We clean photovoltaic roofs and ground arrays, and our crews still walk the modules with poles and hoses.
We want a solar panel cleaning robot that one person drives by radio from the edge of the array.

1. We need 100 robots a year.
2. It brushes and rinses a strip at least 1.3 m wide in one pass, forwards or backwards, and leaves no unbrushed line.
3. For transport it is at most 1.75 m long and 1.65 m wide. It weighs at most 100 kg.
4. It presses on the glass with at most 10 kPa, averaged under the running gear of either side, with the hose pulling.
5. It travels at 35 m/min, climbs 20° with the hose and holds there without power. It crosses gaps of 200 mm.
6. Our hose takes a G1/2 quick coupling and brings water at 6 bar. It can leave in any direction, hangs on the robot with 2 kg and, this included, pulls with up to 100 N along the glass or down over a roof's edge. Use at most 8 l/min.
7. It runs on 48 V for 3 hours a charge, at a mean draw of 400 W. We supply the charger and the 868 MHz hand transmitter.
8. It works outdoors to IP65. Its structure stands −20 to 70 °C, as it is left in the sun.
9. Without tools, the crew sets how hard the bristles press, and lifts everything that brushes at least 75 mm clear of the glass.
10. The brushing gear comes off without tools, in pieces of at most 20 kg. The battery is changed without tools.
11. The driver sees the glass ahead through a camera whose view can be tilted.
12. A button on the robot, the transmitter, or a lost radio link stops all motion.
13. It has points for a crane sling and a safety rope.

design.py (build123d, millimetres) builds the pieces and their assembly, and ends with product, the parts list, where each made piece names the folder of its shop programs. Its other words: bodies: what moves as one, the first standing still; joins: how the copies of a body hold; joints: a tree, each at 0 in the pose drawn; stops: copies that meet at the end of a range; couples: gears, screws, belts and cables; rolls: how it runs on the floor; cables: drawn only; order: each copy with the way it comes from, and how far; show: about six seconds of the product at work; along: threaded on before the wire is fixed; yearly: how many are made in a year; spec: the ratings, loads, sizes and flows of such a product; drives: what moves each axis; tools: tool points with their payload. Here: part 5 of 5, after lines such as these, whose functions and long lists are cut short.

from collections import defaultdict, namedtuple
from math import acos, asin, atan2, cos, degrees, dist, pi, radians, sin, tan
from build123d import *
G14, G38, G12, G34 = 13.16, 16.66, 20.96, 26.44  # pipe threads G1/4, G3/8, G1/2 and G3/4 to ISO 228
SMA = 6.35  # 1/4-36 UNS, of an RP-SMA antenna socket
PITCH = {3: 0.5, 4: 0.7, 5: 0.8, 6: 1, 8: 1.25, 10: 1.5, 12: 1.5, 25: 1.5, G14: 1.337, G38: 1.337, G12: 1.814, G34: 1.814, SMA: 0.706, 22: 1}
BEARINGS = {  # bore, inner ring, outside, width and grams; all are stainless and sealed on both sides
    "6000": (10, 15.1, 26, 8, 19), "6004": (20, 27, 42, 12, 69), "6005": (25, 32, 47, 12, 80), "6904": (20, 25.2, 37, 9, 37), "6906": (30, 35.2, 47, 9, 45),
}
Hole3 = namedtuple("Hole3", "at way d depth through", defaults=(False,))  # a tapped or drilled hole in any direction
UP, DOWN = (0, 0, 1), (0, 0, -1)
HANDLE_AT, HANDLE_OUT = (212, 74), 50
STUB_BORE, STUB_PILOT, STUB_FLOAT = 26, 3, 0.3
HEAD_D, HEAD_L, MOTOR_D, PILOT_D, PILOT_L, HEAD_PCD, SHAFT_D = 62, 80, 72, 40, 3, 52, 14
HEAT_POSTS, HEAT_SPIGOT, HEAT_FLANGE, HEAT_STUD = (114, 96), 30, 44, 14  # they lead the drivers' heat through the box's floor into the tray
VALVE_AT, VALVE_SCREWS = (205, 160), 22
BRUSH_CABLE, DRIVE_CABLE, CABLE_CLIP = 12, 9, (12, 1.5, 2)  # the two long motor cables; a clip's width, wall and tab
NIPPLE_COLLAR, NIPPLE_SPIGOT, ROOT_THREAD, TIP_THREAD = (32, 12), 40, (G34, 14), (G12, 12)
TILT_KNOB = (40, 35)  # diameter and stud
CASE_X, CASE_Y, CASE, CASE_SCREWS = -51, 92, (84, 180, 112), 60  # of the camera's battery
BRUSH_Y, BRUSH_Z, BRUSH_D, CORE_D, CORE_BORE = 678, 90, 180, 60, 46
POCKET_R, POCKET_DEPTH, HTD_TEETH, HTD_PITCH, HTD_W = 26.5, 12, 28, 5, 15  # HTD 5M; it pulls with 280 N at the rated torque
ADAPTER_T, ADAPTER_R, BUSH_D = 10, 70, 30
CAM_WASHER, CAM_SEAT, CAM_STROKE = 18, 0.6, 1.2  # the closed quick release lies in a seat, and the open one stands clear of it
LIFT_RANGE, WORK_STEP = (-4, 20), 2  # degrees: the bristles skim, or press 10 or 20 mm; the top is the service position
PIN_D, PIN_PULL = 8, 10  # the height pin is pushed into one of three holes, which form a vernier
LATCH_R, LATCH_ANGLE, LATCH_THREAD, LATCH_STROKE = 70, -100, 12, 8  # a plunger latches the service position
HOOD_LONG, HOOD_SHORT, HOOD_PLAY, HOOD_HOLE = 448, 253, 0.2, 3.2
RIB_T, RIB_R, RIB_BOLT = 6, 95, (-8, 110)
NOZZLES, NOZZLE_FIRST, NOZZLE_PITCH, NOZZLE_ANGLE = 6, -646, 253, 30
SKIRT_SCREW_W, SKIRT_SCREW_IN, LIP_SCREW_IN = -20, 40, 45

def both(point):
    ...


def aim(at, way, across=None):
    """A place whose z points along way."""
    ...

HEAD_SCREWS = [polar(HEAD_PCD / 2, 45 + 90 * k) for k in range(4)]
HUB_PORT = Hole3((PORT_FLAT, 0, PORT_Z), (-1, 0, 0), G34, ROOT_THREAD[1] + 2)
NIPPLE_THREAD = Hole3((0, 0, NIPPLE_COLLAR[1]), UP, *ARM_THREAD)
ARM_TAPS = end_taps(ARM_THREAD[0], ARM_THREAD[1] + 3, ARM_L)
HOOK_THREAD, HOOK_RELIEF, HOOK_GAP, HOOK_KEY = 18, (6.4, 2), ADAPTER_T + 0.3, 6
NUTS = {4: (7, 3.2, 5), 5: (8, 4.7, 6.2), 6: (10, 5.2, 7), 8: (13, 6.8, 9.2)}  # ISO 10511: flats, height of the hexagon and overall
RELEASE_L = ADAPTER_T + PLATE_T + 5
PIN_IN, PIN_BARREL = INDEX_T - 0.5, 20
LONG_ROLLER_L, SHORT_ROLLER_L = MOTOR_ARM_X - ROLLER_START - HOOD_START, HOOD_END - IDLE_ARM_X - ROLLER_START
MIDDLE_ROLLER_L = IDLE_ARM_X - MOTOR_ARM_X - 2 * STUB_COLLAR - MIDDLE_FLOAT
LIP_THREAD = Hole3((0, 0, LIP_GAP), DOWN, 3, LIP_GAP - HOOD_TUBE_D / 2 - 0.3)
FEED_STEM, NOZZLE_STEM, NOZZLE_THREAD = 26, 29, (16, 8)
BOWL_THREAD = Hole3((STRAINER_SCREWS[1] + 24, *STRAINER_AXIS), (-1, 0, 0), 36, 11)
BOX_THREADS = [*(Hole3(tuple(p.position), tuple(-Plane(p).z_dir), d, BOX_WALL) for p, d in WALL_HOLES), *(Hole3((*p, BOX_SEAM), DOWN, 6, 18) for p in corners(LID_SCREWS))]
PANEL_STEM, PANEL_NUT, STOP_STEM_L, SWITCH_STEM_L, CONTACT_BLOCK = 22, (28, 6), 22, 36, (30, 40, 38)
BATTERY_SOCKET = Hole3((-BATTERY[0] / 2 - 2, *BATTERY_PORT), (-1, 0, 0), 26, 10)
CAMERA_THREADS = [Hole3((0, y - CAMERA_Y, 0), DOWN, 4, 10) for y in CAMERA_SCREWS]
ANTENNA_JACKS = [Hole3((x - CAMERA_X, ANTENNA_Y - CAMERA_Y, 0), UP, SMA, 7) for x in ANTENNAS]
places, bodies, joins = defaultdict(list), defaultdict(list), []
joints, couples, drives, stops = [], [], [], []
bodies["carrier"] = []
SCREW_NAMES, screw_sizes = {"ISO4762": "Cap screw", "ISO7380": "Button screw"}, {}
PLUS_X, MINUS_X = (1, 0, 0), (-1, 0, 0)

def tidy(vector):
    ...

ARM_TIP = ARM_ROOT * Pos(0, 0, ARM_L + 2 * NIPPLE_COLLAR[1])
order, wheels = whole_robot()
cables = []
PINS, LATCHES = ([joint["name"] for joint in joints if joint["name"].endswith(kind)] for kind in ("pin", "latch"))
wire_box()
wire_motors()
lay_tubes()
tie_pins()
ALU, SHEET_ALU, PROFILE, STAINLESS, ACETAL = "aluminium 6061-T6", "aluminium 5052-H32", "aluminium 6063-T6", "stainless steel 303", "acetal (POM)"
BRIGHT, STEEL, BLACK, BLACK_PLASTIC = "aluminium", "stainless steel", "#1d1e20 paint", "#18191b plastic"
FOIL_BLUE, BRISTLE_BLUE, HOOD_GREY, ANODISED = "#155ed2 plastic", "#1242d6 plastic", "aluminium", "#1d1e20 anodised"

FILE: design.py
def threads(holes, male=False):
    return [{"male": male, "d": h.d, "pitch": PITCH.get(h.d, 1.5), "from": tidy(h.at), "to": tidy(Vector(h.at) + Vector(h.way) * h.depth)} for h in holes]


def stem(d, length, way=DOWN):
    return threads([Hole3((0, 0, 0), way, d, length)], True)


def spot(place, along):
    return tidy((place * Pos(0, 0, along)).position)


def made(material, finish, *names, **more):
    return {name: {"folder": name.lower().replace(" ", "_"), "material": material, "finish": finish, **more} for name in names}


def bought(what, finish, material, grams, **more):
    return {"bought": what, "finish": finish, "material": material, "grams": grams, **more}


def standard(what, finish=STEEL):
    return {"bought": what, "finish": finish}


DRIVE_MOTOR = "brushless DC motor 48 V 300 W IP65 with 30:1 gearhead, keyed shaft 14 x 39, Hall sensors and 24 V spring-applied brake of 1.5 N m"
BRUSH_MOTOR = "brushless DC motor 48 V 180 W IP65 with 12:1 gearhead, keyed shaft 14 x 39 and Hall sensors"
HEAD_THREADS = threads(Hole3((*p, 0), DOWN, 5, 11) for p in HEAD_SCREWS)
ENCLOSURE, SOCKET = "glass-fibre polyester enclosure 390 x 274 x 215 IP66 with brass inserts, holes machined", "industrial socket size 3A, 12 poles 10 A, screw-in housing M20"
PLUNGER = "spring-loaded indexing plunger M12x1.5 with knurled body and rest position, pin 8, stroke 8, black knob"
STOP_UNIT, CAMERA_UNIT = "emergency stop button 22 mm IP66 with sealing ring", "Wi-Fi dome camera 12 V 6 W IP66 with built-in 2.4 GHz transmitter, two RP-SMA sockets and four lamps"
PLASTIC_CORE, METAL_CORE = ("#a9adb0 plastic", "PP", 1.3), (BRIGHT, PROFILE, 1.45)  # finish, material and grams a mm

pieces = {
    **made(ALU, BRIGHT, "Inner plate", "Outer plate", "Track post", "Locating post", "Track pulley", "Tension block", "Motor flange", "Tube insert", "Tube collar", "Motor arm", "Idle arm",
           "Bearing housing", "Pipe clamp", "Adapter", "Index spacer", "Cover spacer", "Stud sleeve", "Shaft spacer", "Roller spacer", "Idler spacer", "Battery stop", "Hood rib", "Heat spreader"),
    **made(ALU, BRIGHT, "Heat post", threads=stem(8, HEAT_STUD)),
    **made("aluminium 7075-T6", BRIGHT, "Idler axle"),
    **made(PROFILE, BRIGHT, "Cross tube", "Saddle", "Saddle sleeve", "Base pipe", "Hood tube", "Spray pipe"),
    **made(SHEET_ALU, BRIGHT, "Tray", "Belt cover"),
    **made(SHEET_ALU, HOOD_GREY, "Long hood", "Short hood"),
    **made(SHEET_ALU, BLACK, "Camera shelf", "Camera shield", "Shield cheek"),
    **made(ALU, BLACK, "Front post", "Rear post", "Front rail", "Rear rail", "Mast foot", "Mast head", "Tilt fork"),
    **made(ALU, ANODISED, "Top plate", "Wedge"),
    **made(ALU, ANODISED, "Swivel hub", threads=threads([HUB_PORT])),
    **made(ALU, ANODISED, "Hose arm", threads=threads(ARM_TAPS)),
    **made(PROFILE, BLACK, "Mast"),
    **made(STAINLESS, STEEL, "Wheel stub", "Roller axle", "Stub shaft", "Spindle"),
    **made("stainless steel 420", STEEL, "Drive sleeve", "Drive quill", "Drive hub"),
    **made(STAINLESS, STEEL, "Hook screw", threads=stem(8, HOOK_THREAD)),
    **made(STAINLESS, STEEL, "Root nipple", threads=stem(*ROOT_THREAD) + threads([NIPPLE_THREAD], True)),
    **made(STAINLESS, STEEL, "Arm nipple", threads=stem(*TIP_THREAD) + threads([NIPPLE_THREAD], True)),
    **made("stainless steel 304", STEEL, "Index plate"),
    **made(ACETAL, BLACK_PLASTIC, "Pivot bush", "Pivot spacer", "Belt frame", "Edge strip", "Corner guard"),
    **made("phenolic laminate", "#4a2f1c plastic", "Roller"),
    **made("PC", "clear", "Nip guard", "Baffle"),
    **made("PA12", BLACK_PLASTIC, "Wide clip", "Narrow clip"),
    **made("PP", FOIL_BLUE, "Drive foil", "Brush foil", flexible=True),
    **made("FR4", "green plastic", "Controller board"),
    **{name: standard("{} M{}x{}".format(*size)) for name, size in screw_sizes.items()},
    **{f"{ring} ring {size}": bought(f"ball bearing S{size}-2RS C3, stainless, two lip seals", STEEL, "stainless steel 420", round(share * row[4]))
       for size, row in BEARINGS.items() for ring, share in (("Inner", 0.3), ("Outer", 0.7))},
    **{f"Lock nut M{d}": standard(f"ISO10511 M{d}") for d in NUTS},
    **{f"Set screw {size}": standard(f"ISO4026 {size}") for size in ("M3x4", "M4x5", "M4x8", "M6x8")},
    **{f"Key {w}x{length}": bought(f"parallel key DIN 6885 A {w}x{w}x{length}", STEEL, "stainless steel 316", round(w * w * length / 130)) for w, length in ((5, 25), (6, 14), (6, 40))},
    "Hexagon bolt M10x30": standard("ISO4017 M10x30"),
    "Tension bolt": standard("ISO4017 M6x55"),
    "Lock washer M8": bought("wedge-lock washer pair M8", STEEL, "stainless steel 316", 1),
    "Jam nut M6": standard("ISO4035 M6"),
    **{f"Washer M{d}": standard(f"ISO7089 M{d}") for d in (6, 10)},
    "Clinch nut M6": standard("CLINCH M6"),
    "Standoff M3x12": standard("STANDOFF M3x12"),
    "Dowel 8x18": standard("ISO2338 8x18"),
    "Tilt knob": bought("star knob 40 with stainless stud M6x35", BLACK_PLASTIC, "PA6-GF30", 24, threads=stem(6, TILT_KNOB[1])),
    "Friction washer": bought("large nylon washer 6.4 x 18 x 1.6", "white plastic", "PA6", 0.4),
    **{name: {**standard(f"ORING {size}", "black rubber"), "material": "rubber EPDM"} for name, size in (("O-ring", "22x2.5"), ("Port seal", "24x2"), ("Arm seal", "19x2"))},
    "Floor seal": bought("flat sealing ring 30 x 44 x 2", "black rubber", "rubber EPDM", 2),
    "V-ring": bought("V-ring seal V-28A", "black rubber", "rubber NBR", 2),
    "Eye bolt M8": bought("eye bolt M8x18", STEEL, "stainless steel 316", 55, threads=stem(8, 18)),
    "Snap link": bought("snap link 8 x 80 for the safety rope", "#c8202a paint", "aluminium 7075-T6", 25),
    "Height pin": bought("ball-lock pin 8, grip 10, with ring", STEEL, "stainless steel 303", 30),
    "Quick release": bought(f"quick-release cam lever M6x21, stroke {CAM_STROKE}", STEEL, "stainless steel 304", 45, threads=stem(6, RELEASE_L)),
    "Plunger body": bought(PLUNGER, STEEL, "stainless steel 303", 20, threads=stem(LATCH_THREAD, ADAPTER_T)),
    "Plunger pin": bought(PLUNGER, BLACK_PLASTIC, "stainless steel 420", 20),
    "Quick collar": bought("quick-release clamp collar 25 with cam lever", BRIGHT, ALU, 42),
    "Stud cap": bought("ribbed cover cap 15", BLACK_PLASTIC, "LDPE", 1),
    "Stub cap": bought(f"ribbed cover cap {STUB_BORE}", BLACK_PLASTIC, "LDPE", 2),
    "Pipe cap": bought("ribbed tube plug 25", BLACK_PLASTIC, "LDPE", 3),
    "Tube cap": bought("ribbed tube plug 20", BLACK_PLASTIC, "LDPE", 2),
    "Pipe plug": bought("screw plug G3/8 with seal", STEEL, "stainless steel 316", 18, threads=stem(G38, 9)),
    "Handle": bought("tubular handle, 424 between centres, M8", BLACK, ALU, 260, threads=threads(Hole3((x, 0, 0), UP, 8, 16) for x, _ in both(HANDLE_AT))),
    "Track belt": bought("timing belt 100 T10 2160 with notched V-guide K13 and cross-cut grip cover", "black rubber", "rubber NR", 2340),
    "Brush belt": bought("high-torque timing belt HTD 770-5M-15, aramid cord", "black rubber", "rubber CR", 45),
    "Motor pulley": bought("timing pulley HTD 28-5M-15 without flanges, with hub, bore 14 with keyway", BRIGHT, ALU, 79, threads=threads([Hole3((-SHAFT_D / 2, 0, HTD_W / 2), MINUS_X, 4, 9)])),
    "Brush pulley": bought("timing pulley HTD 28-5M-15, two flanges and hub, bore 20 with keyway", BRIGHT, ALU, 66),
    "Drive gearmotor": bought(DRIVE_MOTOR, BLACK, "aluminium A380", 4000, threads=HEAD_THREADS),
    "Drive motor shaft": bought(DRIVE_MOTOR, STEEL, "stainless steel 420", 120),
    "Brush gearmotor": bought(BRUSH_MOTOR, BLACK, "aluminium A380", 2600, threads=HEAD_THREADS),
    "Brush motor shaft": bought(BRUSH_MOTOR, STEEL, "stainless steel 420", 120),
    **{f"{size} roller {part}": bought(f"roller brush {BRUSH_D} x {length:.0f}, nylon bristles on a keyed core of {core[1]}", finish, material, round(per_mm * length))
       for size, length, core in (("Long", LONG_ROLLER_L, PLASTIC_CORE), ("Middle", MIDDLE_ROLLER_L, METAL_CORE), ("Short", SHORT_ROLLER_L, PLASTIC_CORE))
       for part, finish, material, per_mm in (("core", *core), ("bristles", BRISTLE_BLUE, "soft nylon bristles", 0.9))},
    **{f"{size} strip brush": bought(f"strip brush 65 x {length - 2 * RIB_T - 2}", BRISTLE_BLUE, "soft nylon bristles", round(0.2 * length), threads=threads(Hole3((x, 0, 0), UP, 3, 8) for x in (SKIRT_SCREW_IN, length - SKIRT_SCREW_IN)))
       for size, length in (("Long", HOOD_LONG), ("Short", HOOD_SHORT))},
    "Nozzle holder": bought("clamp-on nozzle holder for 20 mm pipe", BLACK_PLASTIC, "PP-GF30", 18, threads=threads([Hole3((0, 0, NOZZLE_STEM), UP, *NOZZLE_THREAD)], True)),
    "Nozzle cap": bought("flat fan nozzle 110 deg, 0.5 l/min, in a screw cap", "#d8232a plastic", "acetal (POM)", 6, threads=threads([Hole3((0, 0, 0), UP, NOZZLE_THREAD[0], NOZZLE_THREAD[1] + 1)])),
    "Feed saddle": bought("clamp-on inlet for 20 mm pipe, push-in 10 mm", BLACK_PLASTIC, "PP-GF30", 12),
    "Feed elbow": bought("push-in elbow G3/8, 10 mm", BLACK_PLASTIC, "PBT-GF30", 30, threads=stem(G38, 9, UP)),
    "Blind saddle": bought("clamp-on blank for 20 mm pipe", BLACK_PLASTIC, "PP-GF30", 6),
    "Pipe clip": bought("clip for 20 mm pipe with brass insert M3", BLACK_PLASTIC, "PA6", 3, threads=threads([LIP_THREAD])),
    "Hose coupling": bought("hose quick coupling plug G1/2", STEEL, "stainless steel 316", 110, threads=threads([Hole3((0, 0, 0), UP, G12, 14)])),
    "Outlet elbow": bought("push-in elbow G1/4, 10 mm", BLACK_PLASTIC, "PBT-GF30", 25, threads=stem(G14, 9, UP)),
    "Strainer head": bought("line strainer 100 mesh 8 bar with push-in ports 10 mm", BLACK_PLASTIC, "PP-GF30", 80, threads=threads([BOWL_THREAD])),
    "Strainer bowl": bought("clear bowl for the line strainer", "clear", "PA6", 45, threads=stem(BOWL_THREAD.d, 10)),
    "Water valve": bought("solenoid water valve 24 V 5 W with flow regulator, two push-in outlets and brass inserts", BLACK_PLASTIC, "PA6-GF30", 220, threads=threads(Hole3((0, s * VALVE_SCREWS, 0), UP, 5, 10) for s in (-1, 1))),
    "Box base": bought(ENCLOSURE, BLACK_PLASTIC, "PBT-GF30", 2600, threads=threads(BOX_THREADS)),
    "Box lid": bought(f"lid of the {ENCLOSURE}", BLACK_PLASTIC, "PBT-GF30", 1200),
    "Lid gasket": bought("enclosure gasket, EPDM foam 3 x 3", "black rubber", "foam", 8),
    "Socket": bought(SOCKET, "#b9bcbf paint", "zinc", 45, threads=stem(20, 14)),
    "Locking clip": bought("locking clip for connectors of size 3A", "#9da1a5 plastic", "PA6", 5),
    "Cable tie": bought("cable tie 4.8 x 100, UV-stable", "#f07818 plastic", "PA6", 0.5),
    **{f"Cable clip {d}": bought(f"releasable screw-on cable clip for {d} mm, UV-stable", BLACK_PLASTIC, "PA6", round(d / 7)) for d in (DRIVE_CABLE, BRUSH_CABLE, BRUSH_CABLE + DRIVE_CABLE)},
    "Plug": bought("industrial plug size 3A, 12 poles 10 A, angled hood with gland", "#b9bcbf paint", "zinc", 70),
    "Socket cap": bought("protective cover size 3A", "#b9bcbf paint", "zinc", 20),
    "Stop button": bought(STOP_UNIT, "#f2cf1d plastic", "PA6-GF30", 25, threads=stem(PANEL_STEM, STOP_STEM_L)),
    "Stop knob": bought(STOP_UNIT, "#d8232a plastic", "PA6-GF30", 8),
    "Main switch": bought("latching main switch 22 mm 60 V 5 A IP67 with lamp and sealing ring", STEEL, "stainless steel 304", 45, threads=stem(PANEL_STEM, SWITCH_STEM_L)),
    "Panel nut": bought("ring nut M22x1", BLACK_PLASTIC, "PA6-GF30", 2, threads=threads([Hole3((0, 0, 0), UP, PANEL_STEM, PANEL_NUT[1])])),
    "Contact block": bought("clip-on contact block for the emergency stop, 2 positive-opening break contacts 24 V 6 A", "#55595e plastic", "PA6-GF30 V0", 25),
    "Vent": bought("pressure vent M12x1.5 IP68", BLACK_PLASTIC, "PA6", 4, threads=stem(12, 9)),
    "Gland M25": bought("cable gland M25x1.5 IP68", BLACK_PLASTIC, "PA6", 18, threads=stem(25, 10)),
    "Gland M12": bought("cable gland M12x1.5 IP68", BLACK_PLASTIC, "PA6", 5, threads=stem(12, 9)),
    "Motor driver": bought("brushless motor driver 48 V 10 A, 15 A peak, Hall inputs, ready and speed outputs", "#30343a paint", ALU, 190),
    "Contactor": bought("DC contactor 60 V 50 A with precharge and mirror contact, coil 24 V 3 W", BLACK_PLASTIC, "PA6-GF30 V0", 210),
    "Fuse block": bought("fuse block 58 V with fuses 30 A, 4 x 15 A and 5 A and return bar", "#c0281e plastic", "PA6-GF30 V0", 90),
    "Converter": bought("DC converter 48 V to 24 V 3 A", BRIGHT, ALU, 80),
    "Receiver": bought("safety radio receiver 868 MHz 24 V 1 W, serial output and two stop relays 3 A", "#55595e plastic", "ABS", 70),
    "Battery": bought("lithium battery pack 48 V 32 Ah IP67 with handle, 40 A fuse, protection board and thermistor", BLACK_PLASTIC, "ABS V0", 10000, threads=threads([BATTERY_SOCKET], True)),
    "Battery plug": bought("angled power plug 2 poles 50 A IP67 with screw ring", BLACK_PLASTIC, "PA6-GF30 V0", 55, threads=threads([Hole3((0, 0, 0), UP, BATTERY_SOCKET.d, BATTERY_SOCKET.depth + 1)])),
    "Battery strap": bought("lashing strap 25 x 1200 of polyester webbing with cam buckle, 2.5 kN", BLACK_PLASTIC, "fabric", 65),
    "Camera battery": bought("lithium battery 12 V 5 Ah IP66 with cells rated for 70 C, protection board, thermistor, fuse and switch", BLACK_PLASTIC, "ASA", 450, threads=threads(Hole3((0, s * CASE_SCREWS, 0), UP, 4, 10) for s in (-1, 1))),
    "Camera": bought(CAMERA_UNIT, BLACK_PLASTIC, "ASA", 420, threads=threads(CAMERA_THREADS) + threads(ANTENNA_JACKS, True)),
    "Camera face": bought(CAMERA_UNIT, "#8b9096 plastic", "PC", 10),
    "Antenna": bought("rod antenna 2.4 GHz, RP-SMA", BLACK_PLASTIC, "TPE", 8, threads=threads([Hole3((0, 0, 0), UP, SMA, 8)])),
}

HOSE_PULL, HOSE_KG = 100, 2  # the hose pulls along the arm, or down over a roof's edge; its first metres always hang on it

product = {
    "name": "Solar panel cleaning robot",
    "yearly": 100,
    "pieces": pieces,
    "bodies": dict(bodies),
    "joins": joins,
    "joints": joints,
    "stops": stops,
    "couples": couples,
    "drives": drives,
    "tools": [{"on": "Hose coupling-1", "at": spot(ARM_TIP, 30), "payload_kg": HOSE_KG}],
    "rolls": {"along": [0, -1, 0], "wheels": wheels, "driven_by": "right drive"},
    # Rails. 48 V, 32 Ah from the battery and its own 40 A fuse: through its plug and the M25 gland to the 30 A fuse and the contactor, which
    # precharges the drivers, and on to their four 15 A fuses. 24 V, 3 A from the converter, behind a 5 A fuse and the main switch, to the board,
    # which also measures the pack's voltage there.
    # Motors: each driver (10 A, 15 A peak) reaches its motor's phases and Hall sensors by one cable through a 12-pole socket, brush motors
    # on the left wall and drive motors on the right. The board gives each driver speed, direction and enable, and reads its ready and speed lines.
    # Brakes, 24 V 0.4 A each: two low-side switches on the board, through two poles of the drive motors' sockets and cables. Gates hold
    # them open only while both track drivers are ready, whatever the controller does.
    # Stop: two channels, each through one contact of the button and one relay of the receiver, which also drops on a lost link. The first
    # carries the 24 V of contactor coil, brakes and valve; the second gates the drivers' enables. The board reads both, and the mirror contact.
    # Valve, 24 V 0.2 A: a low-side switch on the board, through the M12 gland. Receiver: 24 V and a serial line from the board.
    # The controller's firmware, the hand transmitter and the charger are not part of this design.
    # Camera, 12 V 0.5 A: from its own battery beside it, so that no cable crosses the hose arm's circle. Its radio feeds both antennas.
    "cables": cables,
    "order": order,
    "show": [
        {"move": {**dict.fromkeys(PINS, PIN_PULL), "camera tilt": 20}, "seconds": 0.5},
        {"move": {"front lift": LIFT_RANGE[1], "rear lift": LIFT_RANGE[1]}, "seconds": 0.8},
        {"move": dict.fromkeys(LATCHES, -PIN_IN), "seconds": 0.3},
        {"move": dict.fromkeys(LATCHES, 0), "seconds": 0.3},
        {"move": {"front lift": 0, "rear lift": 0}, "seconds": 0.7},
        {"move": dict.fromkeys(PINS, 0), "seconds": 0.3},
        {"move": {"right drive": 540, "left drive": 540, "front brush motor": 2700, "rear brush motor": 2700, "hose swivel": -70}, "seconds": 3.5, "steady": True},
    ],
    "spec": {
        "grams": 95000,
        "volts": 48,
        "watts": 400,  # mean draw at work
        "run_hours": 3,
        "ip": 65,
        "flows": [
            {"of": "water", "bar": 6, "in": spot(ARM_TIP, 50), "out": spot(places["Outlet elbow"][0] * aim((0, 0, -16), PLUS_X), 25), "bore": 6},
            *({"of": "water", "bar": 6, "in": inlet, "out": spot(nozzle, 14), "bore": 1.5}
              for inlet, nozzle in zip((spot(places["Feed elbow"][0] * aim((0, 0, -16), PLUS_X), 25), spot(places["Feed saddle"][0], FEED_STEM - 3)), places["Nozzle cap"][::NOZZLES])),
        ],
        "loads": [{"on": "Hose coupling-1", "newtons": HOSE_PULL, "way": tidy(way), "at": spot(ARM_TIP, 30)} for way in (Plane(ARM_TIP).z_dir, DOWN)],
    },
}
